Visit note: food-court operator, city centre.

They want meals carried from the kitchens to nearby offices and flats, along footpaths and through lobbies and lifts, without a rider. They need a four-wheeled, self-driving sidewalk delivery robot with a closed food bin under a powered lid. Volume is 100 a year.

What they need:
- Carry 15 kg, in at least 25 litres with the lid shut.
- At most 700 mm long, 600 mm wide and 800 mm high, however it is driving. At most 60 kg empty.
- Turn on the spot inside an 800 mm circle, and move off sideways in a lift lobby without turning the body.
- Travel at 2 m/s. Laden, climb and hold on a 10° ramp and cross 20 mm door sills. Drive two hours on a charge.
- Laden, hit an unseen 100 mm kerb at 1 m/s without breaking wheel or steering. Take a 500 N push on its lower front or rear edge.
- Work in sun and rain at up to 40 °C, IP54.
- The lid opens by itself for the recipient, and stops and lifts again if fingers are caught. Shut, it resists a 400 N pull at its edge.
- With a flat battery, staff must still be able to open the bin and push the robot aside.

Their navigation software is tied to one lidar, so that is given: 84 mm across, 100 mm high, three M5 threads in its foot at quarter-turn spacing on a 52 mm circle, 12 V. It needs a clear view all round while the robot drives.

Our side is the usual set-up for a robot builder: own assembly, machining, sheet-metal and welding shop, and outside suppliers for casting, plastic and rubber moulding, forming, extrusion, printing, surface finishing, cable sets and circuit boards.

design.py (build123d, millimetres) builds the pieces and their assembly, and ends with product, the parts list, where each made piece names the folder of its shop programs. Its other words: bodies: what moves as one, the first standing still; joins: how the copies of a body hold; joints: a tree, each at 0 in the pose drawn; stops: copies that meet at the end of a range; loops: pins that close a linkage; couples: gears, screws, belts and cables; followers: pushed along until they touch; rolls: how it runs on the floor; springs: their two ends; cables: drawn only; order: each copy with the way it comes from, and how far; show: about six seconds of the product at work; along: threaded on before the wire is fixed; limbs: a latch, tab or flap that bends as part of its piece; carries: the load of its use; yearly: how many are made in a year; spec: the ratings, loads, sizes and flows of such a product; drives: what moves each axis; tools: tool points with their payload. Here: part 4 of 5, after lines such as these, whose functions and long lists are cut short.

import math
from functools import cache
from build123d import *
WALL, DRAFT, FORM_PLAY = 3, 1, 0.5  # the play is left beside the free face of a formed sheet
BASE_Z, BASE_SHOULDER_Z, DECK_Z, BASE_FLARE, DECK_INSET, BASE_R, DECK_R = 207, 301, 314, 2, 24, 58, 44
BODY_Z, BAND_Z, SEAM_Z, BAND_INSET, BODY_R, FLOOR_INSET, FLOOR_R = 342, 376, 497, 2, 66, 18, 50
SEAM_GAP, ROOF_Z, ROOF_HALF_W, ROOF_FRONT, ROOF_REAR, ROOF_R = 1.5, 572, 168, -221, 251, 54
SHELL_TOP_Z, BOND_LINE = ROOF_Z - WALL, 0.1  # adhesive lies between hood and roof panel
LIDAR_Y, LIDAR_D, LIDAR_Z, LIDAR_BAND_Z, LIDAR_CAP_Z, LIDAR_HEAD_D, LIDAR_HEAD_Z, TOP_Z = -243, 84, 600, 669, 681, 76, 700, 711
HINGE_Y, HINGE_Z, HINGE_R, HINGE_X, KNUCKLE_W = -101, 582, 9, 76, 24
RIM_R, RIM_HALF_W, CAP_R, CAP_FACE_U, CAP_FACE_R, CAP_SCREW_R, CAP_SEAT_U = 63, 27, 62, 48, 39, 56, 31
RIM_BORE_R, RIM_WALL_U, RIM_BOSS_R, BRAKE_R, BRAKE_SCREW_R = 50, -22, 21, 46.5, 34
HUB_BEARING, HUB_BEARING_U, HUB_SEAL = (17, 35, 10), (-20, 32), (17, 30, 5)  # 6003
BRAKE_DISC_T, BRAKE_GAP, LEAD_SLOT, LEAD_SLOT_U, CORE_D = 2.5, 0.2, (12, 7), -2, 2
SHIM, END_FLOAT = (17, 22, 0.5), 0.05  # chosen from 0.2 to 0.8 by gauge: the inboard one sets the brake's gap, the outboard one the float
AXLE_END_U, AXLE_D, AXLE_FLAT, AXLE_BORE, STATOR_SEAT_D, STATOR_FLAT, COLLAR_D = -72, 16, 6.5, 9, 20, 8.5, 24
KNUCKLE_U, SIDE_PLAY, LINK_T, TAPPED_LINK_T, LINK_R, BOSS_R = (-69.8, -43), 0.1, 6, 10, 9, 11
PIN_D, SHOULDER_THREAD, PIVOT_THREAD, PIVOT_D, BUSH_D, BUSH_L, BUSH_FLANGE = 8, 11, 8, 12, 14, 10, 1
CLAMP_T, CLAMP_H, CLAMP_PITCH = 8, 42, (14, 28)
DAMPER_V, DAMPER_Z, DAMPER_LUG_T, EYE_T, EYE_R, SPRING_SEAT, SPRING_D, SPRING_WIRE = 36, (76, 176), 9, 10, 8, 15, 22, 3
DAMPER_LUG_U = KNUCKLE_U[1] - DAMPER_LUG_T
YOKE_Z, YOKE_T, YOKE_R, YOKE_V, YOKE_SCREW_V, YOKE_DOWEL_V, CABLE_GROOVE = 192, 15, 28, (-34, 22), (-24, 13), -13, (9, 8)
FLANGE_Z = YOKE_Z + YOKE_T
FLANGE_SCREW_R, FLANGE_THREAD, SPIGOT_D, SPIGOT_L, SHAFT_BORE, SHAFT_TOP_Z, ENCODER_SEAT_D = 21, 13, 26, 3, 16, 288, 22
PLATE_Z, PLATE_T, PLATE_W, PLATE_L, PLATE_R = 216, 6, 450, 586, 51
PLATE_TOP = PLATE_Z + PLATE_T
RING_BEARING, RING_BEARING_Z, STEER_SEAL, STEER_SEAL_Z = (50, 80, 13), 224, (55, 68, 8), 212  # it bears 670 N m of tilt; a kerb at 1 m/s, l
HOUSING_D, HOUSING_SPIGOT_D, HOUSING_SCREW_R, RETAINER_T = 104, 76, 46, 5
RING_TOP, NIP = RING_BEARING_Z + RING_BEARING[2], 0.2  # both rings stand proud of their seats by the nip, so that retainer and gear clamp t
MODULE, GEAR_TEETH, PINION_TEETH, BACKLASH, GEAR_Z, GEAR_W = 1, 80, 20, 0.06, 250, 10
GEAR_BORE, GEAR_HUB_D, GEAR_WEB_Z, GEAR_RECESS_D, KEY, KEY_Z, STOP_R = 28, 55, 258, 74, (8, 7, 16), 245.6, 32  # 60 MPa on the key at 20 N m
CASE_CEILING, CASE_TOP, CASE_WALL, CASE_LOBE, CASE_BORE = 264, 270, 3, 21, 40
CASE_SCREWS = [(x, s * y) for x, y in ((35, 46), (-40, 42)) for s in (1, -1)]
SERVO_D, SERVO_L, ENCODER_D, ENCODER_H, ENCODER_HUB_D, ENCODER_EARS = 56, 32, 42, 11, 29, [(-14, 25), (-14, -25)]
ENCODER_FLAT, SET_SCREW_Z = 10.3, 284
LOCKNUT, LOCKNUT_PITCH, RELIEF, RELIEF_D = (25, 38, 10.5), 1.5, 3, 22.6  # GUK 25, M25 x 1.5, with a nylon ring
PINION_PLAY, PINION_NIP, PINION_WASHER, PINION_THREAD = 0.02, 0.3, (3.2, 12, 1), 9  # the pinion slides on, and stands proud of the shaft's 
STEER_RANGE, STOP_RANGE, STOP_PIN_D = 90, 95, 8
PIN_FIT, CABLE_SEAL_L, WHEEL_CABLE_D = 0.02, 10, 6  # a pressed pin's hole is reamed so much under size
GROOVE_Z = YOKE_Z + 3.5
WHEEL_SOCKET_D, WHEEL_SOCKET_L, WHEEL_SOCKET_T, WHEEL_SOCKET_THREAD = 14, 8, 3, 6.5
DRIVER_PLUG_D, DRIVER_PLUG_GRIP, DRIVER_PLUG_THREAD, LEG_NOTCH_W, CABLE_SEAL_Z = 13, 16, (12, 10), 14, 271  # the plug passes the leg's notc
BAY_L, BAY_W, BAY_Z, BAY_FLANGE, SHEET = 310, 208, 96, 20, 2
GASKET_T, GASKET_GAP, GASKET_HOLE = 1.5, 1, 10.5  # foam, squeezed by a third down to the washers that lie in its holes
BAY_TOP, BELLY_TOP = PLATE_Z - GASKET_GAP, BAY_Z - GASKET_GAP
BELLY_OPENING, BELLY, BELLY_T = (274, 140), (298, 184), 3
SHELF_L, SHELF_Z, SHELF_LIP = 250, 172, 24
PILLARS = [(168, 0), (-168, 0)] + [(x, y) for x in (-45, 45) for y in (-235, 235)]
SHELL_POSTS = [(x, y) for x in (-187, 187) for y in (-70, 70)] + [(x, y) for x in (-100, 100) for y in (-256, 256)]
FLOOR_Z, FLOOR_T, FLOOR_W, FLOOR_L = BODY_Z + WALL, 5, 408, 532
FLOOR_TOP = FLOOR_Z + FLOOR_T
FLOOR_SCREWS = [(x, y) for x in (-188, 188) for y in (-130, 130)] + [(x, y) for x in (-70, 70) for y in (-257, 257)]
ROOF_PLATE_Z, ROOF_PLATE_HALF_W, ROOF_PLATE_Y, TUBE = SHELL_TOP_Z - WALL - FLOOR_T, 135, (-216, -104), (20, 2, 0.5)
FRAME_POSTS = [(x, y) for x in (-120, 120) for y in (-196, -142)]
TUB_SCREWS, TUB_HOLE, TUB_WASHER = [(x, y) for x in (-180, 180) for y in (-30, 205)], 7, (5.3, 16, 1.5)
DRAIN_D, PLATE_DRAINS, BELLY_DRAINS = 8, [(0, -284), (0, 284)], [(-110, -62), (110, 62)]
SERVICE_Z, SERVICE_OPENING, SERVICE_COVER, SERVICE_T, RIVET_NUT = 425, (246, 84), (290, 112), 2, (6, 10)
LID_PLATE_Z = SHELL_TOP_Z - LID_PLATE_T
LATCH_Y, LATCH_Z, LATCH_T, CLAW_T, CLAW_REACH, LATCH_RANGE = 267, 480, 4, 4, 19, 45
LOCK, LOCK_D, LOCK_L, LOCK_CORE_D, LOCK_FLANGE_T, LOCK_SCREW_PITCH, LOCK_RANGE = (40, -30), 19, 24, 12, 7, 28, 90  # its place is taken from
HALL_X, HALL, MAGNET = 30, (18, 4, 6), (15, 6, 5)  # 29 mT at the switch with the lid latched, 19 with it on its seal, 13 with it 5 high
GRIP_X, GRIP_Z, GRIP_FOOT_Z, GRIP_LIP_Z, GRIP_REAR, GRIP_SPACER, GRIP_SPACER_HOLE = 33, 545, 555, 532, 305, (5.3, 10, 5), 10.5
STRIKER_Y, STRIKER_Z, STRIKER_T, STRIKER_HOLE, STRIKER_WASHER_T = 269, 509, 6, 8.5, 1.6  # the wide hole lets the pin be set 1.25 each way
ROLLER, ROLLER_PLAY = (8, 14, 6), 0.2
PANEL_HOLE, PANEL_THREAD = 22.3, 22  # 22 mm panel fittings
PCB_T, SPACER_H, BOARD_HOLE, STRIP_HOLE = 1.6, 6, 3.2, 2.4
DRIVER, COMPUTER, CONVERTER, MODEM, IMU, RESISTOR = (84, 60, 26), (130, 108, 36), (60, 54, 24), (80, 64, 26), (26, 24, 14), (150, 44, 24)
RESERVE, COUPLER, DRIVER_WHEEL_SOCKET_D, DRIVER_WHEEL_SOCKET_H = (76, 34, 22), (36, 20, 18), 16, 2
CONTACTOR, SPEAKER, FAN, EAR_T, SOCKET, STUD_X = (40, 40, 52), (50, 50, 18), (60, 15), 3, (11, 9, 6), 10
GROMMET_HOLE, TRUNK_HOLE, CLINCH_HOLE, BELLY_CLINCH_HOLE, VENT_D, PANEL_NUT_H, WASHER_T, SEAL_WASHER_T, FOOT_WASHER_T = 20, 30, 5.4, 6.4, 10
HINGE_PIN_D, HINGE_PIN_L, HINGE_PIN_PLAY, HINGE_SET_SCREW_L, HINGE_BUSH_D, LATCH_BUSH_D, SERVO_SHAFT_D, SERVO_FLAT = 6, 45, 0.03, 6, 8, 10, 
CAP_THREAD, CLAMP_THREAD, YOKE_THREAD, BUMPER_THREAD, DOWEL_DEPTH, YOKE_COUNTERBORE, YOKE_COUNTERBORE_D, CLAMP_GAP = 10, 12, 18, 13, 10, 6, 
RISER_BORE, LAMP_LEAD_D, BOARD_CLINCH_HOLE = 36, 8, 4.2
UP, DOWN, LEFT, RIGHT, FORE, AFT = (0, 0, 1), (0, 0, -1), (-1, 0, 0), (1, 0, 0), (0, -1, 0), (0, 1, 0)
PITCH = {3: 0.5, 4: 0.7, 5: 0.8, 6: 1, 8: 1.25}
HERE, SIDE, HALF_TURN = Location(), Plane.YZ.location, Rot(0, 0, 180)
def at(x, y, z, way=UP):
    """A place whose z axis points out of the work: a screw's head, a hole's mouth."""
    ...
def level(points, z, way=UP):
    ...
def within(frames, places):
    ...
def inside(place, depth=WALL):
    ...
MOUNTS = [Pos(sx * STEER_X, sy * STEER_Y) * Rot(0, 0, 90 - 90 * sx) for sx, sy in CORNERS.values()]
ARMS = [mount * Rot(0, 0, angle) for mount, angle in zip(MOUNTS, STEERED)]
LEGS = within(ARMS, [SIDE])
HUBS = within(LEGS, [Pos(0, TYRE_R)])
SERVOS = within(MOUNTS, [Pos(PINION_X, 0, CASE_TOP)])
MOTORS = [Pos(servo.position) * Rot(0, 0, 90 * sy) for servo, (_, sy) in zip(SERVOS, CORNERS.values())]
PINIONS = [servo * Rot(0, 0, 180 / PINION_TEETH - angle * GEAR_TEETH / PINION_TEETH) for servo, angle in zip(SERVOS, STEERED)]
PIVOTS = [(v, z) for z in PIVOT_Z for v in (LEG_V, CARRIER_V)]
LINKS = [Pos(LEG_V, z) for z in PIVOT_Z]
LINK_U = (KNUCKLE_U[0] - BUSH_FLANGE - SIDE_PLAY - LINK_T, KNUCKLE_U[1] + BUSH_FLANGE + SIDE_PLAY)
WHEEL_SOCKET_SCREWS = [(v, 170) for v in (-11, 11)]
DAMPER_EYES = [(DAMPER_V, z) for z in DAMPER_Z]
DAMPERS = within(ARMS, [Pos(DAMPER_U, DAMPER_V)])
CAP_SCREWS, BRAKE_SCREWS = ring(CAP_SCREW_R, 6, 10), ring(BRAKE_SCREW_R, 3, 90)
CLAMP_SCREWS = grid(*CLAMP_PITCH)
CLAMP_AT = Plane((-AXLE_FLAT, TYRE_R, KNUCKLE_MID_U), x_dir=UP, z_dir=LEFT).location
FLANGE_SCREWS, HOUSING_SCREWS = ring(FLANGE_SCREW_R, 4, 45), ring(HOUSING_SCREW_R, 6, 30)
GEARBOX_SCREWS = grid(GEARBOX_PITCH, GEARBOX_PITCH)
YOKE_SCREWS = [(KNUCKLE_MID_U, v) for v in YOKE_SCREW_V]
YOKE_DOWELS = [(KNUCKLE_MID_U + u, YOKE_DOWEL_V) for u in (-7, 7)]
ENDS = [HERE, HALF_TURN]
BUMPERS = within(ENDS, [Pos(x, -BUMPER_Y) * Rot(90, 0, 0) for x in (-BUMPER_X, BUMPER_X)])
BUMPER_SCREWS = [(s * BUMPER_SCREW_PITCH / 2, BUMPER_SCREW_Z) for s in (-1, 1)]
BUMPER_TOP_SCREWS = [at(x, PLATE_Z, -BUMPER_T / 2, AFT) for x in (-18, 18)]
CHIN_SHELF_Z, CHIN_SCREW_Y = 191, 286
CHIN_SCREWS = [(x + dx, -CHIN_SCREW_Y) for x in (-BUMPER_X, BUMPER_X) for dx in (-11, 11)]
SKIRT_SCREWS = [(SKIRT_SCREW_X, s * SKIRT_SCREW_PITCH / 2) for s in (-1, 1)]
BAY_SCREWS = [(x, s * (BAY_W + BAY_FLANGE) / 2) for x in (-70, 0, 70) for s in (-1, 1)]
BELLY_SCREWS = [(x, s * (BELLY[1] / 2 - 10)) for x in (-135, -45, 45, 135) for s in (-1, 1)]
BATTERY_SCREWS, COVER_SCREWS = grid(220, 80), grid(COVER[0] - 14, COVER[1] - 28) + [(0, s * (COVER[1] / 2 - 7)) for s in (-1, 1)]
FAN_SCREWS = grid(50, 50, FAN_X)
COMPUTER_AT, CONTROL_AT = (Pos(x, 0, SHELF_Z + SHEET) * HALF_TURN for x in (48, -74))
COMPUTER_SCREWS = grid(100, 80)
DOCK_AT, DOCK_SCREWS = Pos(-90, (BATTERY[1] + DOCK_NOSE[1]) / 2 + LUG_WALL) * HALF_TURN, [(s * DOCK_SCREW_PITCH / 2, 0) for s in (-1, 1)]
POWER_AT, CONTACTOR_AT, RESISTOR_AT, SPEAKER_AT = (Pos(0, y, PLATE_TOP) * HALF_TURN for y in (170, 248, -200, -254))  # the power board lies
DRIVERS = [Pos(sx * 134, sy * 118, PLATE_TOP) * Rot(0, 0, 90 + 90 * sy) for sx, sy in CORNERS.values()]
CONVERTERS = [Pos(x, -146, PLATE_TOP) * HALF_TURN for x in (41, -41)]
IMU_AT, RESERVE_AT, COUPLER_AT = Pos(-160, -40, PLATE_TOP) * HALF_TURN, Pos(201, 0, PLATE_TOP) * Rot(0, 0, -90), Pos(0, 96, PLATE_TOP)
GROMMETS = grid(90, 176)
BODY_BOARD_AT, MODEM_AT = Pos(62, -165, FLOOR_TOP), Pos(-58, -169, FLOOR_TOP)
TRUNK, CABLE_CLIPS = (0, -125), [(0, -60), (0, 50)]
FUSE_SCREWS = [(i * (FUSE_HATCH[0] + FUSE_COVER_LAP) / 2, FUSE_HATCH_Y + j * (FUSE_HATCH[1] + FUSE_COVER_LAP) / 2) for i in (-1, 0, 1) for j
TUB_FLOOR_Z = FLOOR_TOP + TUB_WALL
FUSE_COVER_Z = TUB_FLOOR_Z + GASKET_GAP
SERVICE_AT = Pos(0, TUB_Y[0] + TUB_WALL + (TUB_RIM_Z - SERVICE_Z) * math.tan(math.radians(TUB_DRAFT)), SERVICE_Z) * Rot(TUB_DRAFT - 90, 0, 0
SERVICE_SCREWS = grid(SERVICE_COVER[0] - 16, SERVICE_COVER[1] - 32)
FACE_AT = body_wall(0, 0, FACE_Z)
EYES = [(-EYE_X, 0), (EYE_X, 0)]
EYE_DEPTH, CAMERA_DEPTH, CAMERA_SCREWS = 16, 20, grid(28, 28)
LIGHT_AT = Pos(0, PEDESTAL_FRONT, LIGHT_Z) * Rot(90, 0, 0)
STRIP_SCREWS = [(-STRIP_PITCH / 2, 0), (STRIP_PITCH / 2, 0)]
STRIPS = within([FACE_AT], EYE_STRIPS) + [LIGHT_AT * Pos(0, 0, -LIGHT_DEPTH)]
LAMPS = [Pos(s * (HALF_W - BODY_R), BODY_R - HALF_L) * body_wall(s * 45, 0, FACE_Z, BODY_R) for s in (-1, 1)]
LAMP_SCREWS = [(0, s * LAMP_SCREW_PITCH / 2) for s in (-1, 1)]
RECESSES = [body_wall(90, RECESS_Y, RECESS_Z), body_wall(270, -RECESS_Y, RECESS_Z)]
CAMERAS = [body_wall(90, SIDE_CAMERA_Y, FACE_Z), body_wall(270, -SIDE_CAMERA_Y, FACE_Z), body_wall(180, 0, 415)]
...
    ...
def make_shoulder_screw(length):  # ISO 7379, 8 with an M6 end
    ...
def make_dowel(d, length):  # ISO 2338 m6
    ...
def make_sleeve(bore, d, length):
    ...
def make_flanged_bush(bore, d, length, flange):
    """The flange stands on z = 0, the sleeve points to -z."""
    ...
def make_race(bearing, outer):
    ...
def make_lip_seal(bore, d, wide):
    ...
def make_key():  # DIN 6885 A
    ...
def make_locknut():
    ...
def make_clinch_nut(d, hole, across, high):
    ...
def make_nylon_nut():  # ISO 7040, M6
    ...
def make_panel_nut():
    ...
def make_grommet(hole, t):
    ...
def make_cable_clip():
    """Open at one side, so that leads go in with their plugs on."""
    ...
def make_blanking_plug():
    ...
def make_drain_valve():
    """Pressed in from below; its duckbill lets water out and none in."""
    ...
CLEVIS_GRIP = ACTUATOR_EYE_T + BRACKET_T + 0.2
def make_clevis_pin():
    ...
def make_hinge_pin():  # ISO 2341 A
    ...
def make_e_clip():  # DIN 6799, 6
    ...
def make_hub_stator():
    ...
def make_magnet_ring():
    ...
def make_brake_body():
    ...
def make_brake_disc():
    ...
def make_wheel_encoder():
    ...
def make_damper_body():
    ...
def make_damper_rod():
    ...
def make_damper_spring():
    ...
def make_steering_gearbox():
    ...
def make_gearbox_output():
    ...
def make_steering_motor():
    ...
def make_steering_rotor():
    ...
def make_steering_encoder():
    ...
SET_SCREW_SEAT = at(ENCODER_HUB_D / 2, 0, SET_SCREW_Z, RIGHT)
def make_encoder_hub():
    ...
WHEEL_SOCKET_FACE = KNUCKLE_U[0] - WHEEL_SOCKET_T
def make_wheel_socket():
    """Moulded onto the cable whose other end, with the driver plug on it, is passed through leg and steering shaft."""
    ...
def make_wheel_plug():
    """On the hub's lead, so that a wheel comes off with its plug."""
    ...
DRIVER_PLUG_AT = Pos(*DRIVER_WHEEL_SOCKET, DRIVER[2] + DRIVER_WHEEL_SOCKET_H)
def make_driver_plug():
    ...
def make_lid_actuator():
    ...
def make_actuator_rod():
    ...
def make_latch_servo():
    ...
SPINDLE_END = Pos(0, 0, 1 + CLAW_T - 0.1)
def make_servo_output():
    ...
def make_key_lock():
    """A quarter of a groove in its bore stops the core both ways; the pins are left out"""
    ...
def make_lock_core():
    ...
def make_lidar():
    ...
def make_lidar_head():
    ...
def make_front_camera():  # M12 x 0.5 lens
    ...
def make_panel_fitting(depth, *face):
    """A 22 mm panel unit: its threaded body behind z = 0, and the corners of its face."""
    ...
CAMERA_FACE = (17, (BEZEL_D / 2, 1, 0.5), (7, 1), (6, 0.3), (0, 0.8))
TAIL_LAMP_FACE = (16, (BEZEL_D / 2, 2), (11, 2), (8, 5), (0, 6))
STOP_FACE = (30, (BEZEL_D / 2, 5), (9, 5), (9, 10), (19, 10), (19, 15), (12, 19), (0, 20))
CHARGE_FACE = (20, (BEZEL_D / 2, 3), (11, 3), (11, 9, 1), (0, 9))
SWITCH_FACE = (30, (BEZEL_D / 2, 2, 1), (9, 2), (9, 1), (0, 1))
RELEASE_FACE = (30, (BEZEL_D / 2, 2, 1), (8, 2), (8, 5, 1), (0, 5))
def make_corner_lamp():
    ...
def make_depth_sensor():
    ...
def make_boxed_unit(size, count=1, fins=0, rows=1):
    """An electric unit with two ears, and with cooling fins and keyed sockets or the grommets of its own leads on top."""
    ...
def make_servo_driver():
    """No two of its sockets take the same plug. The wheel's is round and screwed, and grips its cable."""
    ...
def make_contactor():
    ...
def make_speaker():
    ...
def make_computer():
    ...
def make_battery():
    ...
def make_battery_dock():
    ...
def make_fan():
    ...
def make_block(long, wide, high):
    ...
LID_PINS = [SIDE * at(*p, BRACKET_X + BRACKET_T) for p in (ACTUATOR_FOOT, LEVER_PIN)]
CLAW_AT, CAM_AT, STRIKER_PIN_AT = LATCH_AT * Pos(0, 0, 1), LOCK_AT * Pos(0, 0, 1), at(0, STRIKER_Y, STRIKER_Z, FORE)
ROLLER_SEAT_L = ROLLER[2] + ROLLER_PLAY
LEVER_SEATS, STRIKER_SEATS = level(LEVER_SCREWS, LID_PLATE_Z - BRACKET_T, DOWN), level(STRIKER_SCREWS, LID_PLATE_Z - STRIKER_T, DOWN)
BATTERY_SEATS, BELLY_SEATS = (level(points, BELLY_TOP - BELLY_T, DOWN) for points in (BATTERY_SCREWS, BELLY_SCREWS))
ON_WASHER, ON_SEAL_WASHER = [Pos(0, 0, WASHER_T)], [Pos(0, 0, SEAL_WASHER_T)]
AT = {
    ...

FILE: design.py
    "Encoder ring": within(HUBS, [Pos(0, 0, HUB_BEARING_U[1] - 3)]),
    "Cap screw": within(HUBS, level(CAP_SCREWS, CAP_SEAT_U)),
    "Brake screw": within(HUBS, level(BRAKE_SCREWS, RIM_WALL_U + BRAKE_DISC_T)),
    **dict.fromkeys(["Hub carrier", "Steering leg", "Wheel socket", "Wheel plug"], LEGS),
    "Wheel socket screw": within(LEGS, level(WHEEL_SOCKET_SCREWS, WHEEL_SOCKET_FACE, DOWN)),
    "Axle clamp": within(LEGS, [CLAMP_AT]),
    "Clamp screw": within(LEGS, within([CLAMP_AT], level(CLAMP_SCREWS, CLAMP_T))),
    "Plain link": within(LEGS, within(LINKS, [Pos(0, 0, LINK_U[0])])),
    "Tapped link": within(LEGS, within(LINKS, [Pos(0, 0, LINK_U[1])])),
    "Pivot screw": within(LEGS, level(PIVOTS, LINK_U[0], DOWN)),
    "Pivot sleeve": within(LEGS, level(PIVOTS, LINK_U[0] + LINK_T)),
    "Leg bush": within(LEGS, level(PIVOTS[::2], KNUCKLE_U[0], DOWN) + level(PIVOTS[::2], KNUCKLE_U[1])),
    "Carrier bush": within(LEGS, level(PIVOTS[1::2], KNUCKLE_U[0], DOWN) + level(PIVOTS[1::2], KNUCKLE_U[1])),
    **dict.fromkeys(["Damper body", "Damper rod"], DAMPERS),
    "Damper spring": within(DAMPERS, [Pos(0, 0, DAMPER_Z[0] + SPRING_SEAT)]),
    "Damper screw": within(LEGS, level(DAMPER_EYES, DAMPER_LUG_U - EYE_T, DOWN)),
    **dict.fromkeys(["Steering yoke", "Steering shaft", "Steering gear", "Encoder hub"], ARMS),
    "Yoke screw": within(ARMS, level(YOKE_SCREWS, FLANGE_Z - YOKE_COUNTERBORE)),
    "Yoke dowel": within(ARMS, level(YOKE_DOWELS, YOKE_Z - 9)),
    "Flange screw": within(ARMS, level(FLANGE_SCREWS, YOKE_Z + YOKE_COUNTERBORE, DOWN)),
    "Shaft cable seal": within(ARMS, [Pos(0, 0, CABLE_SEAL_Z)]),
    "Gear key": within(ARMS, [KEY_AT]),
    "Stop pin": within(ARMS, [Pos(STOP_R, 0, GEAR_Z)]),
    "Locknut": within(ARMS, [Pos(0, 0, GEAR_WEB_Z)]),
    "Encoder set screw": within(ARMS, [at(ENCODER_FLAT + 4, 0, SET_SCREW_Z, RIGHT)]),
    **dict.fromkeys(["Bearing housing", "Bearing retainer", "Gear case"], MOUNTS),
    **dict.fromkeys(["Steering inner race", "Steering outer race"], within(MOUNTS, [Pos(0, 0, RING_BEARING_Z)])),
    "Steering seal": within(MOUNTS, [Pos(0, 0, STEER_SEAL_Z)]),
    "Housing screw": within(MOUNTS, level(HOUSING_SCREWS, RING_TOP + RETAINER_T)),
    "Case screw": within(MOUNTS, level(CASE_SCREWS, CASE_TOP)),
    "Steering encoder": within(MOUNTS, [Pos(0, 0, CASE_TOP)]),
    "Encoder screw": within(MOUNTS, level(ENCODER_EARS, CASE_TOP + 2)),
    "Steering gearbox": SERVOS,
    **dict.fromkeys(["Steering motor", "Steering rotor"], MOTORS),
    **dict.fromkeys(["Gearbox output", "Steering pinion"], PINIONS),
    "Pinion washer": within(PINIONS, [at(0, 0, PINION_Z[0], DOWN)]),
    "Pinion screw": within(PINIONS, [at(0, 0, PINION_Z[0] - PINION_WASHER[2], DOWN)]),
    "Gearbox screw": within(SERVOS, level(GEARBOX_SCREWS, CASE_CEILING - CASE_TOP, DOWN)),
    "Bumper post": BUMPERS,
    "Bumper bracket": BUMPERS,
    "Bumper screw": within(BUMPERS, level(BUMPER_SCREWS, WALL)),
    "Bumper post screw": within(BUMPERS, within(BUMPER_TOP_SCREWS, [Pos(0, 0, PLATE_T)])),
    "Chin screw": within(ENDS, level(CHIN_SCREWS, CHIN_SHELF_Z - WALL, DOWN)),
    "Skirt screw": within(ENDS, level(SKIRT_SCREWS, PLATE_Z - WALL, DOWN)),
    "Drain valve": level(PLATE_DRAINS, PLATE_Z, DOWN) + level(BELLY_DRAINS, BELLY_TOP - BELLY_T, DOWN),
    "Shell post": level(SHELL_POSTS, 0),
    "Post foot screw": level(SHELL_POSTS, PLATE_Z, DOWN),
    "Deck screw": level(SHELL_POSTS, DECK_Z + WALL),
    "Pillar": level(PILLARS, 0),
    "Pillar foot screw": level(PILLARS, PLATE_Z, DOWN),
    "Pillar top screw": level(PILLARS, FLOOR_TOP),
    "Stop washer": level(BAY_SCREWS, BAY_TOP) + level(BELLY_SCREWS, BELLY_TOP),
    "Bay screw": level(BAY_SCREWS, BAY_TOP - SHEET, DOWN),
    "Shelf seal washer": BAY_WALL_SCREWS,
    "Shelf screw": within(BAY_WALL_SCREWS, ON_SEAL_WASHER),
    "Shelf nut": [inside(p, 2 * SHEET) for p in BAY_WALL_SCREWS],
    "Belly nut": level(BELLY_SCREWS, BAY_Z + SHEET),
    "Battery": [Pos(0, 0, BELLY_TOP)],
    "Battery dock": [DOCK_AT],
    "Dock screw": within([DOCK_AT], level(DOCK_SCREWS, SHELF_Z, DOWN)),
    "Reserve battery": [RESERVE_AT],
    "Belly seal washer": BATTERY_SEATS + BELLY_SEATS,
    "Battery screw": within(BATTERY_SEATS, ON_SEAL_WASHER),
    "Belly screw": within(BELLY_SEATS, ON_SEAL_WASHER),
    "Computer": [COMPUTER_AT],
    "Computer screw": within([COMPUTER_AT], level(COMPUTER_SCREWS, -SHEET, DOWN)),
    "Cover screw": level(COVER_SCREWS, PLATE_TOP + SHEET),
    "Fan nut": level(FAN_SCREWS, PLATE_TOP, DOWN),
    "Board nut": [inside(p, SHEET) for p in CONTROL_POSTS],
    "Fan screw": level(FAN_SCREWS, PLATE_TOP + SHEET + FAN[1]),
    "Grommet": level(GROMMETS, PLATE_Z),
    "Trunk grommet": level([TRUNK], FLOOR_Z),
    "Lidar grommet": level([(0, LIDAR_Y)], ROOF_PLATE_Z),
    "Cable clip": [Pos(*p, FLOOR_Z) * Rot(180, 0, 0) for p in CABLE_CLIPS],
    "Ethernet coupler": [COUPLER_AT],
    "Servo driver": DRIVERS,
    "Driver plug": within(DRIVERS, [DRIVER_PLUG_AT]),
    "Converter 12V": CONVERTERS[:1],
    "Converter 24V": CONVERTERS[1:],
    "Contactor": [CONTACTOR_AT],
    "Braking resistor": [RESISTOR_AT],
    "Inertial unit": [IMU_AT],
    "Speaker": [SPEAKER_AT],
    "Modem": [MODEM_AT],
    "Unit screw": level(UNIT_SCREWS, PLATE_TOP + EAR_T),
    "Modem screw": within([MODEM_AT], level(ears(MODEM), EAR_T)),
    "Power board": [POWER_AT * Pos(0, 0, SPACER_H)],
    "Control board": [CONTROL_AT * Pos(0, 0, SPACER_H)],
    "Body board": [BODY_BOARD_AT * Pos(0, 0, SPACER_H)],
    "Board spacer": BOARD_POSTS,
    "Board screw": within(BOARD_POSTS, [Pos(0, 0, SPACER_H + PCB_T)]),
    "Waist window": [SLOT_AT],
    "Depth sensor screw": level(DEPTH_SCREWS, DECK_Z - WALL, DOWN),
    "Charge port": [CHARGE_AT],
    "Main switch": [SWITCH_AT],
    "Release switch": [RELEASE_AT],
    "Body camera": CAMERAS,
    "Tail lamp": TAIL_LAMPS,
    "Stop button": [STOP_BUTTON_AT],
    "Panel nut": [inside(p) for p in BODY_FITTINGS + BASE_FITTINGS],
    "Corner lamp": LAMPS,
    "Lamp screw": [inside(p) for p in within(LAMPS, level(LAMP_SCREWS, 0))],
    "Side panel": RECESSES,
    **dict.fromkeys(["Face carrier", "Face panel", "Camera window", "Front camera"], [FACE_AT]),
    "Eye diffuser": within([FACE_AT], level(EYES, 0)),
    "Camera screw": within([FACE_AT], level(CAMERA_SCREWS, -CAMERA_DEPTH - PCB_T, DOWN)),
    "LED strip": STRIPS,
    "Strip screw": within(STRIPS, level(STRIP_SCREWS, PCB_T)),
    **dict.fromkeys(["Light bar", "Pedestal pane"], [LIGHT_AT]),
    "Floor washer": level(FLOOR_SCREWS, BODY_Z, DOWN),
    "Floor screw": level(FLOOR_SCREWS, BODY_Z - WASHER_T, DOWN),
    "Service cover": [SERVICE_AT],
    "Tub washer": level(TUB_SCREWS, TUB_FLOOR_Z),
    "Tub screw": level(TUB_SCREWS, TUB_FLOOR_Z + TUB_WASHER[2]),
    "Fuse stop washer": level(FUSE_SCREWS, TUB_FLOOR_Z),
    "Fuse seal washer": level(FUSE_SCREWS, FUSE_COVER_Z + SHEET),
    "Fuse screw": level(FUSE_SCREWS, FUSE_COVER_Z + SHEET + SEAL_WASHER_T),
    "Override plug": [OVERRIDE_AT],
    "Rivet nut": within([SERVICE_AT], level(SERVICE_SCREWS, 0, DOWN)),
    "Service screw": within([SERVICE_AT], level(SERVICE_SCREWS, SERVICE_T)),
    "Frame post": level(FRAME_POSTS, 0),
    **dict.fromkeys(["Lidar riser", "Lidar", "Lidar head", "Lidar cap", "Lidar collar"], [LIDAR_AT]),
    "Lidar screw": within([LIDAR_AT], level(RISER_SCREWS, ROOF_PLATE_Z, DOWN)),
    "Lidar cap screw": within([LIDAR_AT], LIDAR_CAP_SCREWS),
    "Pedestal screw": level(PEDESTAL_SCREWS, ROOF_PLATE_Z, DOWN),
    "Antenna": ANTENNAS,
    "Hinge spacer": level(HOOD_SCREWS, SHELL_TOP_Z - WALL),
    "Hinge block": HINGE_BLOCKS,
    "Hinge arm": HINGE_ARMS,
    "Hinge block screw": within(HINGE_BLOCKS, HINGE_BLOCK_SCREWS),
    "Hinge arm screw": within(HINGE_ARMS, HINGE_ARM_SCREWS),
    "Hinge bush": within(HINGE_ARMS, [Pos(HINGE_Y, HINGE_Z, 2)]),
    "Hinge pin": [at(s * (HINGE_X + KNUCKLE_W), HINGE_Y, HINGE_Z, (s, 0, 0)) for s in (-1, 1)],
    "Hinge set screw": within(HINGE_BLOCKS, [HINGE_SET_SCREW_SEAT * Pos(0, 0, HINGE_SET_SCREW_L + (HINGE_PIN_D - HINGE_PIN_PLAY) / 2 + ROOF_Z - HINGE_Z)]),
    "Lid washer": STRIKER_SEATS,
    "Lever screw": LEVER_SEATS,
    "Striker screw": within(STRIKER_SEATS, ON_WASHER),
    "Bar screw": level(BAR_SCREWS, LID_PLATE_Z, DOWN),
    "Striker sleeve": [STRIKER_PIN_AT * Pos(0, 0, STRIKER_WASHER_T)],
    "Striker roller": [STRIKER_PIN_AT * Pos(0, 0, STRIKER_WASHER_T + ROLLER_PLAY / 2)],
    "Striker bolt": [STRIKER_PIN_AT * Pos(0, 0, 2 * STRIKER_WASHER_T + ROLLER_SEAT_L)],
    "Striker washer": [STRIKER_PIN_AT * Pos(0, 0, STRIKER_WASHER_T + ROLLER_SEAT_L), STRIKER_PIN_AT, inside(STRIKER_PIN_AT, STRIKER_T)],
    "Striker nut": [inside(STRIKER_PIN_AT, STRIKER_T + STRIKER_WASHER_T)],
    "Lid magnet": [MAGNET_AT],
    "Lid grip": [HERE],
    "Grip spacer": within(GRIP_SEATS, [Pos(0, 0, -GRIP_SPACER[2])]),
    "Grip screw": [inside(p, GRIP_SPACER[2] + STRIKER_T) for p in GRIP_SEATS],
    **dict.fromkeys(["Lid actuator", "Actuator rod"], [ACTUATOR_AT]),
    "Foot washer": level(FOOT_SCREWS, FLOOR_TOP + BRACKET_T),
    "Actuator foot screw": level(FOOT_SCREWS, FLOOR_TOP + BRACKET_T + FOOT_WASHER_T),
    "Clevis pin": LID_PINS,
    "Clevis clip": within(LID_PINS, [Pos(0, 0, -CLEVIS_GRIP - 0.73)]),
    **dict.fromkeys(["Latch post", "Latch servo", "Servo output", "Latch bush"], [LATCH_AT]),
    "Latch claw": [CLAW_AT],
    **dict.fromkeys(["Key lock", "Lock core"], [LOCK_AT]),
    "Lock cam": [CAM_AT],
    "Claw washer": within([CLAW_AT, CAM_AT], [Pos(0, 0, CLAW_T)]),
    "Claw screw": within([CLAW_AT, CAM_AT], [Pos(0, 0, CLAW_T + WASHER_T)]),
    "Latch screw": within([LATCH_AT], level(LATCH_SCREWS, 0)),
    "Lid switch": [HALL_AT],
}


def copies(name, piece):
    return [place * piece for place in AT[name]]


if __name__ == "__main__":
    assembly = Compound(children=[
        *copies("Main plate", make_main_plate()),  # Main plate
        *copies("Base shell", make_base_shell()),  # Base shell
        *copies("Waist band", make_waist_band()),  # Waist band
        *copies("Body shell", make_body_shell()),  # Body shell
        *copies("Hood", make_hood()),  # Hood
        *copies("Lid shell", make_lid_shell()),  # Lid shell
        *copies("Lid top", make_lid_top()),  # Lid top
        *copies("Roof panel", make_roof_panel()),  # Roof panel
        *copies("Cargo tub", make_cargo_tub()),  # Cargo tub
        *copies("Rear bar", make_rear_bar()),  # Rear bar
        *copies("Pedestal", make_pedestal()),  # Pedestal
        *copies("Lidar cap", make_lidar_cap()),  # Lidar cap
        *copies("Side skirt", make_side_skirt()),  # Side skirt
        *copies("Skirt bracket", make_skirt_bracket()),  # Skirt bracket
        *copies("Chin", make_chin()),  # Chin
        *copies("Side panel", make_side_panel()),  # Side panel
        *copies("Face carrier", make_face_carrier()),  # Face carrier
        *copies("Right bulkhead", make_right_bulkhead()),  # Right bulkhead
        *copies("Left bulkhead", make_left_bulkhead()),  # Left bulkhead
        *copies("Face panel", make_face_panel()),  # Face panel
        *copies("Eye diffuser", make_eye_diffuser()),  # Eye diffuser
        *copies("Camera window", make_camera_window()),  # Camera window
        *copies("Light bar", make_light_bar()),  # Light bar
        *copies("Pedestal pane", make_pedestal_pane()),  # Pedestal pane
        *copies("Waist window", make_waist_window()),  # Waist window
        *copies("Lid seal", make_lid_seal()),  # Lid seal
        *copies("Hood seal", make_hood_seal()),  # Hood seal
        *copies("Seal ledge", make_seal_ledge()),  # Seal ledge
        *copies("Latch collar", make_latch_collar()),  # Latch collar
        *copies("Lever flap", make_lever_flap()),  # Lever flap
        *copies("Splash seal", make_splash_seal()),  # Splash seal
        *copies("Waist seal", make_waist_seal()),  # Waist seal
        *copies("Bay gasket", make_bay_gasket()),  # Bay gasket
        *copies("Belly gasket", make_belly_gasket()),  # Belly gasket
        *copies("Fuse gasket", make_fuse_gasket()),  # Fuse gasket
        *copies("Lidar collar", make_lidar_collar()),  # Lidar collar
        *copies("Tyre", make_tyre()),  # Tyre
        *copies("Wheel rim", make_wheel_rim()),  # Wheel rim
        *copies("Wheel cap", make_wheel_cap()),  # Wheel cap
        *copies("Axle", make_axle()),  # Axle
        *copies("Hub carrier", make_hub_carrier()),  # Hub carrier
        *copies("Steering leg", make_steering_leg()),  # Steering leg
        *copies("Steering yoke", make_steering_yoke()),  # Steering yoke
        *copies("Axle clamp", make_axle_clamp()),  # Axle clamp
        *copies("Plain link", make_plain_link()),  # Plain link
        *copies("Tapped link", make_tapped_link()),  # Tapped link
        *copies("Pivot sleeve", make_pivot_sleeve()),  # Pivot sleeve
        *copies("Steering shaft", make_steering_shaft()),  # Steering shaft
        *copies("Steering gear", make_steering_gear()),  # Steering gear
        *copies("Steering pinion", make_steering_pinion()),  # Steering pinion
        *copies("Bearing housing", make_bearing_housing()),  # Bearing housing
        *copies("Bearing retainer", make_bearing_retainer()),  # Bearing retainer
        *copies("Gear case", make_gear_case()),  # Gear case
        *copies("Bumper post", make_bumper_post()),  # Bumper post
        *copies("Bumper bracket", make_bumper_bracket()),  # Bumper bracket
        *copies("Pillar", make_pillar()),  # Pillar
        *copies("Shell post", make_shell_post()),  # Shell post
        *copies("Bay", make_bay()),  # Bay
        *copies("Bay end", make_bay_end()),  # Bay end
        *copies("Belly cover", make_belly_cover()),  # Belly cover
        *copies("Service cover", make_service_cover()),  # Service cover
        *copies("Fuse cover", make_fuse_cover()),  # Fuse cover
        *copies("Shelf", make_shelf()),  # Shelf
        *copies("Bay cover", make_bay_cover()),  # Bay cover
        *copies("Floor plate", make_floor_plate()),  # Floor plate
        *copies("Frame post", make_frame_post()),  # Frame post
        *copies("Roof plate", make_roof_plate()),  # Roof plate
        *copies("Latch post", make_latch_post()),  # Latch post
        *copies("Lidar riser", make_lidar_riser()),  # Lidar riser
        *copies("Hinge block", make_hinge_block()),  # Hinge block
        *copies("Hinge arm", make_hinge_arm()),  # Hinge arm
        *copies("Lid plate", make_lid_plate()),  # Lid plate
        *copies("Lid lever", make_lid_lever()),  # Lid lever
        *copies("Actuator bracket", make_actuator_bracket()),  # Actuator bracket
        *copies("Striker", make_striker()),  # Striker
        *copies("Lid grip", make_lid_grip()),  # Lid grip
        *copies("Latch claw", make_latch_claw()),  # Latch claw
        *copies("Lock cam", make_lock_cam()),  # Lock cam
        *copies("LED strip", make_led_strip()),  # LED strip
        *copies("Power board", make_power_board()),  # Power board
        *copies("Control board", make_control_board()),  # Control board
        *copies("Body board", make_body_board()),  # Body board
        *copies("Hub stator", make_hub_stator()),  # Hub stator
        *copies("Magnet ring", make_magnet_ring()),  # Magnet ring

        *copies("Brake body", make_brake_body()),  # Brake body
        *copies("Brake disc", make_brake_disc()),  # Brake disc
        *copies("Wheel encoder", make_wheel_encoder()),  # Wheel encoder
        *copies("Encoder ring", make_sleeve(40, 51.9, 3)),  # Encoder ring
        *copies("Hub inner race", make_race(HUB_BEARING, False)),  # Hub inner race
        *copies("Hub outer race", make_race(HUB_BEARING, True)),  # Hub outer race
        *copies("Hub seal", make_lip_seal(*HUB_SEAL)),  # Hub seal
        *copies("Hub shim", make_sleeve(*SHIM)),  # Hub shim
        *copies("Wheel socket", make_wheel_socket()),  # Wheel socket
        *copies("Wheel plug", make_wheel_plug()),  # Wheel plug
        *copies("Driver plug", make_driver_plug()),  # Driver plug
        *copies("Steering inner race", make_race(RING_BEARING, False)),  # Steering inner race
        *copies("Steering outer race", make_race(RING_BEARING, True)),  # Steering outer race
        *copies("Steering seal", make_lip_seal(*STEER_SEAL)),  # Steering seal
        *copies("Steering motor", make_steering_motor()),  # Steering motor
        *copies("Steering rotor", make_steering_rotor()),  # Steering rotor
        *copies("Steering gearbox", make_steering_gearbox()),  # Steering gearbox
        *copies("Gearbox output", make_gearbox_output()),  # Gearbox output
        *copies("Steering encoder", make_steering_encoder()),  # Steering encoder
        *copies("Encoder hub", make_encoder_hub()),  # Encoder hub
        *copies("Gear key", make_key()),  # Gear key
        *copies("Locknut", make_locknut()),  # Locknut
        *copies("Damper body", make_damper_body()),  # Damper body
        *copies("Damper rod", make_damper_rod()),  # Damper rod
        *copies("Damper spring", make_damper_spring()),  # Damper spring
        *copies("Pivot screw", make_button_screw(PIVOT_THREAD, 45)),  # Pivot screw
        *copies("Damper screw", make_shoulder_screw(EYE_T)),  # Damper screw
        *copies("Leg bush", make_flanged_bush(PIVOT_D, BUSH_D, BUSH_L, BUSH_FLANGE)),  # Leg bush
        *copies("Carrier bush", make_flanged_bush(PIVOT_D, BUSH_D, BUSH_L, BUSH_FLANGE)),  # Carrier bush
        *copies("Latch bush", make_flanged_bush(SERVO_SHAFT_D, LATCH_BUSH_D, LATCH_T + 0.4, 0.9)),  # Latch bush
        *copies("Hinge bush", make_sleeve(HINGE_PIN_D + 0.06, HINGE_BUSH_D + 0.03, 20)),  # Hinge bush
        *copies("Lid actuator", make_lid_actuator()),  # Lid actuator
        *copies("Actuator rod", make_actuator_rod()),  # Actuator rod
        *copies("Latch servo", make_latch_servo()),  # Latch servo
        *copies("Servo output", make_servo_output()),  # Servo output
        *copies("Key lock", make_key_lock()),  # Key lock
        *copies("Lock core", make_lock_core()),  # Lock core
        *copies("Clevis pin", make_clevis_pin()),  # Clevis pin
        *copies("Clevis clip", make_e_clip()),  # Clevis clip
        *copies("Lid switch", make_block(*HALL)),  # Lid switch
        *copies("Lid magnet", make_block(*MAGNET)),  # Lid magnet
        *copies("Lidar", make_lidar()),  # Lidar
        *copies("Lidar head", make_lidar_head()),  # Lidar head
        *copies("Front camera", make_front_camera()),  # Front camera
        *copies("Body camera", make_panel_fitting(*CAMERA_FACE)),  # Body camera
        *copies("Tail lamp", make_panel_fitting(*TAIL_LAMP_FACE)),  # Tail lamp
        *copies("Stop button", make_panel_fitting(*STOP_FACE)),  # Stop button
        *copies("Charge port", make_panel_fitting(*CHARGE_FACE)),  # Charge port
        *copies("Main switch", make_panel_fitting(*SWITCH_FACE)),  # Main switch
        *copies("Release switch", make_panel_fitting(*RELEASE_FACE)),  # Release switch
        *copies("Panel nut", make_panel_nut()),  # Panel nut
        *copies("Corner lamp", make_corner_lamp()),  # Corner lamp
        *copies("Depth sensor", make_depth_sensor()),  # Depth sensor
        *copies("Battery", make_battery()),  # Battery
        *copies("Battery dock", make_battery_dock()),  # Battery dock
        *copies("Reserve battery", make_boxed_unit(RESERVE)),  # Reserve battery
        *copies("Computer", make_computer()),  # Computer
        *copies("Servo driver", make_servo_driver()),  # Servo driver
        *copies("Converter 12V", make_boxed_unit(CONVERTER, 1, 6)),  # Converter 12V
        *copies("Converter 24V", make_boxed_unit(CONVERTER, 1, 6)),  # Converter 24V
        *copies("Contactor", make_contactor()),  # Contactor
        *copies("Braking resistor", make_boxed_unit(RESISTOR, 1, 6)),  # Braking resistor
        *copies("Inertial unit", make_boxed_unit(IMU)),  # Inertial unit
        *copies("Modem", make_boxed_unit(MODEM, 5, rows=2)),  # Modem
        *copies("Ethernet coupler", make_boxed_unit(COUPLER, 2)),  # Ethernet coupler
        *copies("Speaker", make_speaker()),  # Speaker
        *copies("Fan", make_fan()),  # Fan
        *copies("Antenna", make_block(60, 30, 4)),  # Antenna
        *copies("Trunk grommet", make_grommet(TRUNK_HOLE, FLOOR_T)),  # Trunk grommet
        *copies("Lidar grommet", make_grommet(GROMMET_HOLE, FLOOR_T)),  # Lidar grommet
        *copies("Grommet", make_grommet(GROMMET_HOLE, PLATE_T)),  # Grommet
        *copies("Cable clip", make_cable_clip()),  # Cable clip
        *copies("Board spacer", make_sleeve(3.2, 6, SPACER_H)),  # Board spacer
        *copies("Floor washer", make_sleeve(4.3, 9, WASHER_T)),  # Floor washer
        *copies("Claw washer", make_sleeve(3.2, 9, WASHER_T)),  # Claw washer
        *copies("Pinion washer", make_sleeve(*PINION_WASHER)),  # Pinion washer
        *copies("Lid washer", make_sleeve(4.3, 9, WASHER_T)),  # Lid washer
        *copies("Foot washer", make_sleeve(5.3, 10, FOOT_WASHER_T)),  # Foot washer
        *copies("Stop washer", make_sleeve(5.3, 10, GASKET_GAP)),  # Stop washer
        *copies("Fuse stop washer", make_sleeve(5.3, 10, GASKET_GAP)),  # Fuse stop washer
        *copies("Striker washer", make_sleeve(6.4, 12, STRIKER_WASHER_T)),  # Striker washer
        *copies("Shelf seal washer", make_sleeve(4.3, 9, SEAL_WASHER_T)),  # Shelf seal washer
        *copies("Belly seal washer", make_sleeve(5.3, 10, SEAL_WASHER_T)),  # Belly seal washer
        *copies("Fuse seal washer", make_sleeve(5.3, 10, SEAL_WASHER_T)),  # Fuse seal washer
        *copies("Tub washer", make_sleeve(*TUB_WASHER)),  # Tub washer
        *copies("Drain valve", make_drain_valve()),  # Drain valve
        *copies("Override plug", make_blanking_plug()),  # Override plug
        *copies("Axle cable seal", make_sleeve(WHEEL_CABLE_D, AXLE_BORE + 0.7, CABLE_SEAL_L)),  # Axle cable seal
        *copies("Shaft cable seal", make_sleeve(WHEEL_CABLE_D, SHAFT_BORE + 1.4, CABLE_SEAL_L)),  # Shaft cable seal
        *copies("Seam tape", make_seam_tape()),  # Seam tape
        *copies("Safety edge", make_safety_edge()),  # Safety edge
        *copies("Hinge spacer", make_sleeve(4.3, 7, 2 * WALL)),  # Hinge spacer
        *copies("Grip spacer", make_sleeve(*GRIP_SPACER)),  # Grip spacer
        *copies("Striker sleeve", make_sleeve(6.1, ROLLER[0] - 0.04, ROLLER_SEAT_L)),  # Striker sleeve
        *copies("Striker roller", make_sleeve(*ROLLER)),  # Striker roller
        *copies("Striker nut", make_nylon_nut()),  # Striker nut
        *copies("Rivet nut", make_sleeve(4, RIVET_NUT[0] + 0.04, RIVET_NUT[1])),  # Rivet nut
        *copies("Belly nut", make_clinch_nut(5, BELLY_CLINCH_HOLE, 8.7, 2)),  # Belly nut
        *copies("Shelf nut", make_clinch_nut(4, CLINCH_HOLE, 7.9, 2)),  # Shelf nut
        *copies("Fan nut", make_clinch_nut(4, CLINCH_HOLE, 7.9, 2)),  # Fan nut
        *copies("Board nut", make_clinch_nut(3, BOARD_CLINCH_HOLE, 6.3, 1.5)),  # Board nut
        *copies("Yoke dowel", make_dowel(5, 16)),  # Yoke dowel
        *copies("Stop pin", make_dowel(STOP_PIN_D, 16)),  # Stop pin
        *copies("Hinge pin", make_hinge_pin()),  # Hinge pin
        *copies("Cap screw", make_cap_screw(4, 12)),  # Cap screw
        *copies("Brake screw", make_countersunk_screw(3, 6)),  # Brake screw
        *copies("Clamp screw", make_cap_screw(5, 18)),  # Clamp screw
        *copies("Yoke screw", make_cap_screw(6, 25)),  # Yoke screw
        *copies("Flange screw", make_cap_screw(6, 20)),  # Flange screw
        *copies("Housing screw", make_button_screw(6, 30)),  # Housing screw
        *copies("Case screw", make_cap_screw(5, 55)),  # Case screw
        *copies("Encoder screw", make_cap_screw(3, 8)),  # Encoder screw
        *copies("Encoder set screw", make_set_screw(3, 4)),  # Encoder set screw
        *copies("Wheel socket screw", make_button_screw(3, 8)),  # Wheel socket screw
        *copies("Gearbox screw", make_button_screw(3, 12)),  # Gearbox screw
        *copies("Pinion screw", make_button_screw(3, 8)),  # Pinion screw
        *copies("Bumper screw", make_cap_screw(6, 12)),  # Bumper screw
        *copies("Bumper post screw", make_cap_screw(5, 16)),  # Bumper post screw
        *copies("Chin screw", make_tapping_screw(3.5, 13)),  # Chin screw
        *copies("Skirt screw", make_button_screw(5, 8)),  # Skirt screw
        *copies("Post foot screw", make_cap_screw(4, 16)),  # Post foot screw
        *copies("Deck screw", make_button_screw(4, 16)),  # Deck screw
        *copies("Pillar foot screw", make_cap_screw(6, 20)),  # Pillar foot screw
        *copies("Pillar top screw", make_countersunk_screw(6, 20)),  # Pillar top screw
        *copies("Bay screw", make_button_screw(5, 10)),  # Bay screw
        *copies("Shelf screw", make_button_screw(4, 8)),  # Shelf screw
        *copies("Belly screw", make_button_screw(5, 10)),  # Belly screw
        *copies("Service screw", make_button_screw(4, 10)),  # Service screw
        *copies("Tub screw", make_button_screw(5, 8)),  # Tub screw
        *copies("Fuse screw", make_button_screw(5, 12)),  # Fuse screw
        *copies("Battery screw", make_button_screw(5, 10)),  # Battery screw
        *copies("Computer screw", make_button_screw(4, 8)),  # Computer screw
        *copies("Dock screw", make_button_screw(4, 8)),  # Dock screw
        *copies("Cover screw", make_button_screw(4, 8)),  # Cover screw
        *copies("Fan screw", make_cap_screw(4, 20)),  # Fan screw
        *copies("Unit screw", make_cap_screw(4, 8)),  # Unit screw
        *copies("Modem screw", make_cap_screw(4, 8)),  # Modem screw
        *copies("Board screw", make_cap_screw(3, 12)),  # Board screw
        *copies("Depth sensor screw", make_button_screw(3, 10)),  # Depth sensor screw
        *copies("Lamp screw", make_button_screw(3, 8)),  # Lamp screw
        *copies("Camera screw", make_tapping_screw(2.2, 6.5)),  # Camera screw
        *copies("Strip screw", make_tapping_screw(2.2, 6.5)),  # Strip screw
        *copies("Floor screw", make_button_screw(4, 8)),  # Floor screw
        *copies("Lidar screw", make_cap_screw(5, 45)),  # Lidar screw
        *copies("Lidar cap screw", make_button_screw(3, 8)),  # Lidar cap screw
        *copies("Pedestal screw", make_tapping_screw(3.5, 19)),  # Pedestal screw
        *copies("Hinge block screw", make_countersunk_screw(4, 16)),  # Hinge block screw
        *copies("Hinge set screw", make_set_screw(3, HINGE_SET_SCREW_L)),  # Hinge set screw
        *copies("Hinge arm screw", make_cap_screw(4, 12)),  # Hinge arm screw
        *copies("Lever screw", make_button_screw(4, 10)),  # Lever screw
        *copies("Striker screw", make_button_screw(4, 12)),  # Striker screw
        *copies("Grip screw", make_button_screw(5, 16)),  # Grip screw
        *copies("Striker bolt", make_button_screw(6, 25)),  # Striker bolt
        *copies("Bar screw", make_tapping_screw(3.5, 16)),  # Bar screw
        *copies("Actuator foot screw", make_button_screw(5, 10)),  # Actuator foot screw
        *copies("Claw screw", make_button_screw(3, 8)),  # Claw screw
        *copies("Latch screw", make_countersunk_screw(3, 10)),  # Latch screw
    ])


# ---------------------------------------------------------------- product
def of(name, part=None):
    """The copies of a piece: all, those of corner k, or a slice."""
    names = [f"{name}-{k + 1}" for k in range(len(AT[name]))]
    if isinstance(part, int):
        part = slice(part * len(names) // 4, (part + 1) * len(names) // 4)
    return names[part or slice(None)]


def all_of(names, part=None):
    return [copy for name in names for copy in of(name, part)]


def place_of(copy):
    name, _, k = copy.rpartition("-")
    return AT[name][int(k) - 1]


def point(place, *p):
    return [round(v, 3) for v in (place * Pos(*p)).position]


def way(place, local=UP):
    return [round(v, 6) + 0 for v in (place * Pos(*local)).position - place.position]


def put(names, local=UP, travel=60, part=None):
    """Steps that bring copies in, each along a direction of its own frame."""
    steps = {}
    for copy in all_of([names] if isinstance(names, str) else names, part):
        steps.setdefault(tuple(way(place_of(copy), local)), []).append(copy)
    return [{"put": some, "from": list(w), "travel": travel} for w, some in steps.items()]


def group(name, steps, towards, travel):
    return [{"group": name, "steps": steps}, {"put": ["@" + name], "from": list(towards), "travel": travel}]


def pairs(a, b, how):
    """Joins of each copy of a with the copy of b that it shares out to."""
    first, second = of(a), of(b)
    return [[copy, second[k * len(second) // len(first)], how] for k, copy in enumerate(first)]


def made(name, material, finish, **more):
    return {name: {"folder": name.lower().replace(" ", "_"), "material": material, "finish": finish, **more}}


def thread(place, d, depth, male=False, pitch=None):
    return {"male": male, "d": d, "pitch": pitch or PITCH[d], "from": point(place, 0, 0, 0), "to": point(place, 0, 0, -depth)}


def unit(what, material, finish, grams, threads=()):
    return {"bought": what, "material": material, "finish": finish, "grams": grams, **({"threads": list(threads)} if threads else {})}


def fitting(what, finish, grams):
    return unit(what, "PC", finish, grams, [thread(HERE, PANEL_THREAD, 11, True, 1)])


def shoulder_screw(length):
    return unit(f"ISO 7379 shoulder screw 8 x {length} M6, stainless", "stainless steel 304", "stainless steel", round(6 + 0.4 * length), [thread(Pos(0, 0, -length), 6, SHOULDER_THREAD, True)])


def seal_washer(d):
    return unit(f"bonded sealing washer M{d}, stainless with NBR lip", "stainless steel 304", "stainless steel", 0.4)


def cable_seal(bore):
    return unit(f"slit rubber sealing insert for a 6 cable in a {bore} bore", "rubber NBR", "black rubber", 1)


def bush(bore, d, length):
    return unit(f"flanged polymer plain bearing {bore} x {d} x {length}", "acetal (POM)", "dark grey plastic", 1)


ALU, ALU_SHEET, ALU_HARD, STEEL, STAINLESS = "aluminium 6061-T6", "aluminium 5052-H32", "aluminium 7075-T6", "alloy steel 42CrMo4", "stainless steel 304"
FREE_STAINLESS = "stainless steel 303"
WHITE, BLACK, ANODISED = "#f2f0ea paint", "#0c0c0e paint", "#17171a anodised"
HUB_MOTOR = "frameless outer-rotor motor 48 V 200 W, 27 slots, 30 poles, 5.5 N m, 15 N m peak"
BRAKE, WHEEL_ENCODER = "spring-applied brake 24 V 12 W 8 N m", "absolute magnetic ring encoder 5 V 12 bit, four-wire"
GEARMOTOR = "servo motor 48 V 80 W 0.25 N m with encoder and planetary gearbox 10:1, keyed shaft 8 with M3 end thread"
RING_ROLLER, ABSOLUTE = "crossed-roller bearing 50 x 80 x 13, C0 20.9 kN", "absolute hollow-shaft encoder 5 V 14 bit, bore 22, with set screw"
DAMPER, ACTUATOR = "coil-over oil damper, 100 eye to eye, 20 stroke, with bump stop, spring 12 N/mm, 78 free", "linear actuator 12 V 24 W 200 N, 80 stroke, self-locking, with potentiometer, end switches and a slip clutch of 250 N"
SERVO, LIDAR = "servo 12 V 10 W 2 N m, 4 N m peak, IP67, back-drivable, with position sensor", "lidar 12 V 9 W, 360 degrees, 16 channels"
KEY_LOCK = "flanged pin-tumbler cam lock 19 x 24, quarter turn, key comes out only when turned back"

PIECES = {
    **made("Main plate", ALU_HARD, ANODISED),  # a kerb at 1 m/s gives 240 MPa beside the bearing housings
    **made("Base shell", "ASA", WHITE),
    **made("Waist band", "ASA", WHITE),
    **made("Body shell", "ASA", WHITE),
    **made("Hood", "ASA", WHITE),
    **made("Lid shell", "ASA", WHITE),
    **made("Lid top", "ASA", BLACK),
    **made("Roof panel", "acrylic", "#0c0c0e plastic"),
    **made("Cargo tub", "ABS", "light grey plastic"),
    **made("Rear bar", "PA12", BLACK),
    **made("Pedestal", "PA12", BLACK),
    **made("Lidar cap", "PA12", BLACK),
    **made("Side skirt", "ASA", WHITE),
    **made("Skirt bracket", ALU_SHEET, ANODISED),
    **made("Chin", "PA12", WHITE),
    **made("Side panel", "PA12", WHITE),
    **made("Face carrier", "PA12", "white plastic"),
    **made("Right bulkhead", "PA12", "white plastic"),
    **made("Left bulkhead", "PA12", "white plastic"),
    **made("Face panel", "acrylic", "#0c0c0e plastic"),
    **made("Eye diffuser", "acrylic", "#ffffff plastic"),
    **made("Camera window", "acrylic", "#3a3a3c plastic"),
    **made("Light bar", "acrylic", "#ffffff plastic"),
    **made("Pedestal pane", "acrylic", "#10181a plastic"),
    **made("Waist window", "acrylic", "#0c0c0e plastic"),
    **made("Lid seal", "foam", "black foam"),
    **made("Hood seal", "foam", "black foam"),
    **made("Seal ledge", "ABS", "light grey plastic"),
    **made("Latch collar", "ABS", "light grey plastic"),
    **made("Lever flap", "rubber EPDM", "black rubber"),
    **made("Splash seal", "foam", "black foam"),
    **made("Waist seal", "foam", "black foam"),
    **made("Bay gasket", "foam", "black foam"),
    **made("Belly gasket", "foam", "black foam"),
    **made("Fuse gasket", "foam", "black foam"),
    **made("Lidar collar", "rubber EPDM", "black rubber"),
    **made("Tyre", "rubber NR", "black rubber"),
    **made("Wheel rim", ALU, ANODISED),
    **made("Wheel cap", ALU, ANODISED),
    **made("Axle", STEEL, "zinc steel"),
    **made("Hub carrier", ALU, ANODISED),
    **made("Steering leg", ALU, ANODISED),
    **made("Steering yoke", ALU, ANODISED),
    **made("Axle clamp", ALU, ANODISED),
    **made("Plain link", ALU_HARD, ANODISED),
    **made("Tapped link", ALU_HARD, ANODISED),
    **made("Pivot sleeve", FREE_STAINLESS, "stainless steel"),
    **made("Steering shaft", ALU_HARD, ANODISED, threads=[thread(Pos(0, 0, THREAD_Z[1]), LOCKNUT[0], THREAD_Z[1] - THREAD_Z[0] - RELIEF, True, LOCKNUT_PITCH)]),
    **made("Steering gear", STEEL, "blackened steel"),
    **made("Steering pinion", STEEL, "blackened steel"),
    **made("Bearing housing", ALU, "aluminium"),
    **made("Bearing retainer", ALU, "aluminium"),
    **made("Gear case", ALU, "aluminium"),
    **made("Bumper post", ALU, ANODISED),
    **made("Bumper bracket", ALU_SHEET, ANODISED),
    **made("Pillar", ALU, "aluminium"),
    **made("Shell post", ALU, "aluminium"),
    **made("Bay", ALU_SHEET, ANODISED),
    **made("Bay end", ALU_SHEET, ANODISED),
    **made("Belly cover", ALU_SHEET, ANODISED),
    **made("Service cover", ALU_SHEET, "aluminium"),
    **made("Fuse cover", ALU_SHEET, "aluminium"),
    **made("Shelf", ALU_SHEET, "aluminium"),
    **made("Bay cover", ALU_SHEET, "aluminium"),
    **made("Floor plate", ALU, "aluminium"),
    **made("Frame post", ALU, "aluminium"),
    **made("Roof plate", ALU, "aluminium"),
    **made("Latch post", ALU, "aluminium"),
    **made("Lidar riser", ALU, "aluminium"),
    **made("Hinge block", ALU, ANODISED),
    **made("Hinge arm", ALU, ANODISED),
    **made("Lid plate", ALU, "aluminium"),
    **made("Lid lever", ALU_SHEET, "aluminium"),
    **made("Actuator bracket", ALU_SHEET, "aluminium"),
    **made("Striker", ALU_SHEET, "aluminium"),
    **made("Lid grip", ALU_SHEET, ANODISED),
    **made("Latch claw", STAINLESS, "stainless steel"),
    **made("Lock cam", STAINLESS, "stainless steel"),
    **made("LED strip", "FR4", "white paint"),
    **made("Power board", "FR4", "green paint"),
    **made("Control board", "FR4", "green paint"),
    **made("Body board", "FR4", "green paint"),
    "Hub stator": unit(HUB_MOTOR, "electrical steel M270-35A", "copper", 720),
    "Magnet ring": unit(HUB_MOTOR, "mild steel S235", "nickel", 200),
    "Brake body": unit(BRAKE, "mild steel S235", "blackened steel", 410),
    "Brake disc": unit(BRAKE, "mild steel S235", "steel", 95),
    "Wheel encoder": unit(WHEEL_ENCODER, "FR4", "green paint", 7),
    "Encoder ring": unit(WHEEL_ENCODER, "mild steel S235", "dark grey plastic", 12),
    "Hub inner race": {"bought": "BEARING 6003"},
    "Hub outer race": {"bought": "BEARING 6003"},
    "Hub seal": unit("shaft seal 17 x 30 x 5", "rubber NBR", "black rubber", 5),
    "Hub shim": unit("steel shim ring 17 x 22 x 0.5", "steel DC01", "steel", 0.6),
    "Wheel socket": unit("flanged hub motor socket, IP67, keyed, 3 poles of 30 A and 6 signal poles, on its lead", "PA6-GF30", "black plastic", 14,
                         [thread(at(0, GROOVE_Z, WHEEL_SOCKET_FACE), WHEEL_SOCKET_D, WHEEL_SOCKET_L, True, 1)]),
    "Wheel plug": unit("angled hub motor plug, IP67, keyed, with coupling nut M14 x 1, 3 poles of 30 A and 6 signal poles", "PA6-GF30", "black plastic", 12,
                       [thread(at(0, GROOVE_Z, WHEEL_SOCKET_FACE), WHEEL_SOCKET_D, WHEEL_SOCKET_L + 1, pitch=1)]),
    "Driver plug": unit("slim hub motor plug, 13 across, keyed, with coupling screw M12 x 1, 3 poles of 30 A and 6 signal poles, on the socket's lead", "PA6-GF30", "black plastic", 6,
                        [thread(HERE, *DRIVER_PLUG_THREAD, True, 1)]),
    "Steering inner race": unit(RING_ROLLER, "bearing steel 100Cr6", "steel", 80),
    "Steering outer race": unit(RING_ROLLER, "bearing steel 100Cr6", "steel", 190),
    "Steering seal": unit("shaft seal 55 x 68 x 8", "rubber NBR", "black rubber", 17),
    "Steering motor": unit(GEARMOTOR, ALU, ANODISED, 190),
    "Steering rotor": unit(GEARMOTOR, STEEL, "steel", 70),
    "Steering gearbox": unit(GEARMOTOR, ALU, "aluminium", 130, [thread(p, 3, 8) for p in level(GEARBOX_SCREWS, 0, DOWN)]),
    "Gearbox output": unit(GEARMOTOR, STEEL, "steel", 90, [thread(GEARBOX_END, 3, PINION_THREAD)]),
    "Steering encoder": unit(ABSOLUTE, ALU, ANODISED, 28),
    "Encoder hub": unit(ABSOLUTE, ALU, "aluminium", 12, [thread(SET_SCREW_SEAT, 3, (ENCODER_HUB_D - ENCODER_SEAT_D) / 2)]),
    "Gear key": unit("DIN 6885 A parallel key 8 x 7 x 16", "steel C45", "steel", 6),
    "Locknut": unit("GUK 25 self-locking nut M25 x 1.5 with nylon ring", "steel C45", "zinc steel", 40, [thread(Pos(0, 0, LOCKNUT[2]), LOCKNUT[0], LOCKNUT[2], pitch=LOCKNUT_PITCH)]),
    "Damper body": unit(DAMPER, ALU, ANODISED, 35),
    "Damper rod": unit(DAMPER, STAINLESS, "chrome", 25),
    "Damper spring": unit(DAMPER, "spring steel", "blackened steel", 40),
    "Pivot screw": {"bought": "ISO7380 M8x45", "finish": "stainless steel"},
    "Damper screw": shoulder_screw(EYE_T),
    "Leg bush": bush(PIVOT_D, BUSH_D, BUSH_L),
    "Carrier bush": bush(PIVOT_D, BUSH_D, BUSH_L),
    "Latch bush": bush(SERVO_SHAFT_D, LATCH_BUSH_D, 4.4),
    "Hinge bush": unit("polymer plain bearing 6 x 8 x 20", "acetal (POM)", "dark grey plastic", 1),
    "Lid actuator": unit(ACTUATOR, ALU, "aluminium", 380),
    "Actuator rod": unit(ACTUATOR, STAINLESS, "stainless steel", 60),
    "Latch servo": unit(SERVO, ALU, ANODISED, 80, [thread(p, 3, 8) for p in level(SERVO_SCREWS, -LATCH_T)]),
    "Servo output": unit(SERVO, STAINLESS, "steel", 11, [thread(SPINDLE_END, 3, 9)]),
    "Key lock": unit(KEY_LOCK, "zinc", "chrome", 32, [thread(p, 3, LOCK_FLANGE_T) for p in level(LOCK_SCREWS, -LATCH_T)]),
    "Lock core": unit(KEY_LOCK, "zinc", "chrome", 20, [thread(SPINDLE_END, 3, 9)]),
    "Clevis pin": unit("grooved clevis pin 8 x 21, hardened, zinc plated", "steel C45", "zinc steel", 10),
    "Clevis clip": {"bought": "DIN6799 6"},
    "Lid switch": unit("Hall switch 5 V, potted, flat, operates at 10 mT through its face", "ABS", "black plastic", 2),
    "Lid magnet": unit("neodymium block magnet N42 15 x 6 x 5, poles on the large faces, epoxy coated", "mild steel S235", "black paint", 3.4),
    "Lidar": unit(LIDAR, "PC", "#0a1210 plastic", 520, [thread(p, 5, 9) for p in level(RISER_SCREWS, LIDAR_Z, DOWN)]),
    "Lidar head": unit(LIDAR, ALU, "aluminium", 200, [thread(p * Pos(0, 0, -3), 3, 7) for p in LIDAR_CAP_SCREWS]),
    "Front camera": unit("Ethernet board camera 12 V 1 W with M12 lens", "FR4", "black plastic", 18),
    "Body camera": fitting("Ethernet panel camera 12 V 1 W, IP67, M22", "#2a2a2c plastic", 25),
    "Tail lamp": fitting("red LED marker lamp 12 V 0.5 W, IP67, M22", "red plastic", 12),
    "Stop button": fitting("emergency stop switch 24 V 3 A, two channels, latching, IP65, M22", "red plastic", 35),
    "Charge port": fitting("charging socket 60 V 5 A with cap and break contact, IP67, M22", "black plastic", 25),
    "Main switch": fitting("latching main switch 60 V 5 A, IP67, M22", "stainless steel", 30),
    "Release switch": fitting("key switch 24 V 3 A with spring return, one make and one break contact, IP65, M22", "stainless steel", 35),
    "Panel nut": unit("panel nut M22 x 1", "PA6", "black plastic", 2, [thread(Pos(0, 0, PANEL_NUT_H), PANEL_THREAD, PANEL_NUT_H, pitch=1)]),
    "Corner lamp": unit("LED marker lamp 12 V 1 W, IP67", "PC", "#fffbe8 plastic", 12, [thread(p, 3, 6.5) for p in level(LAMP_SCREWS, 0, DOWN)]),
    "Depth sensor": unit("Ethernet depth camera 12 V 2 W", ALU, ANODISED, 45, [thread(p, 3, 6) for p in level(DEPTH_SCREWS, DECK_Z + WALL, DOWN)]),
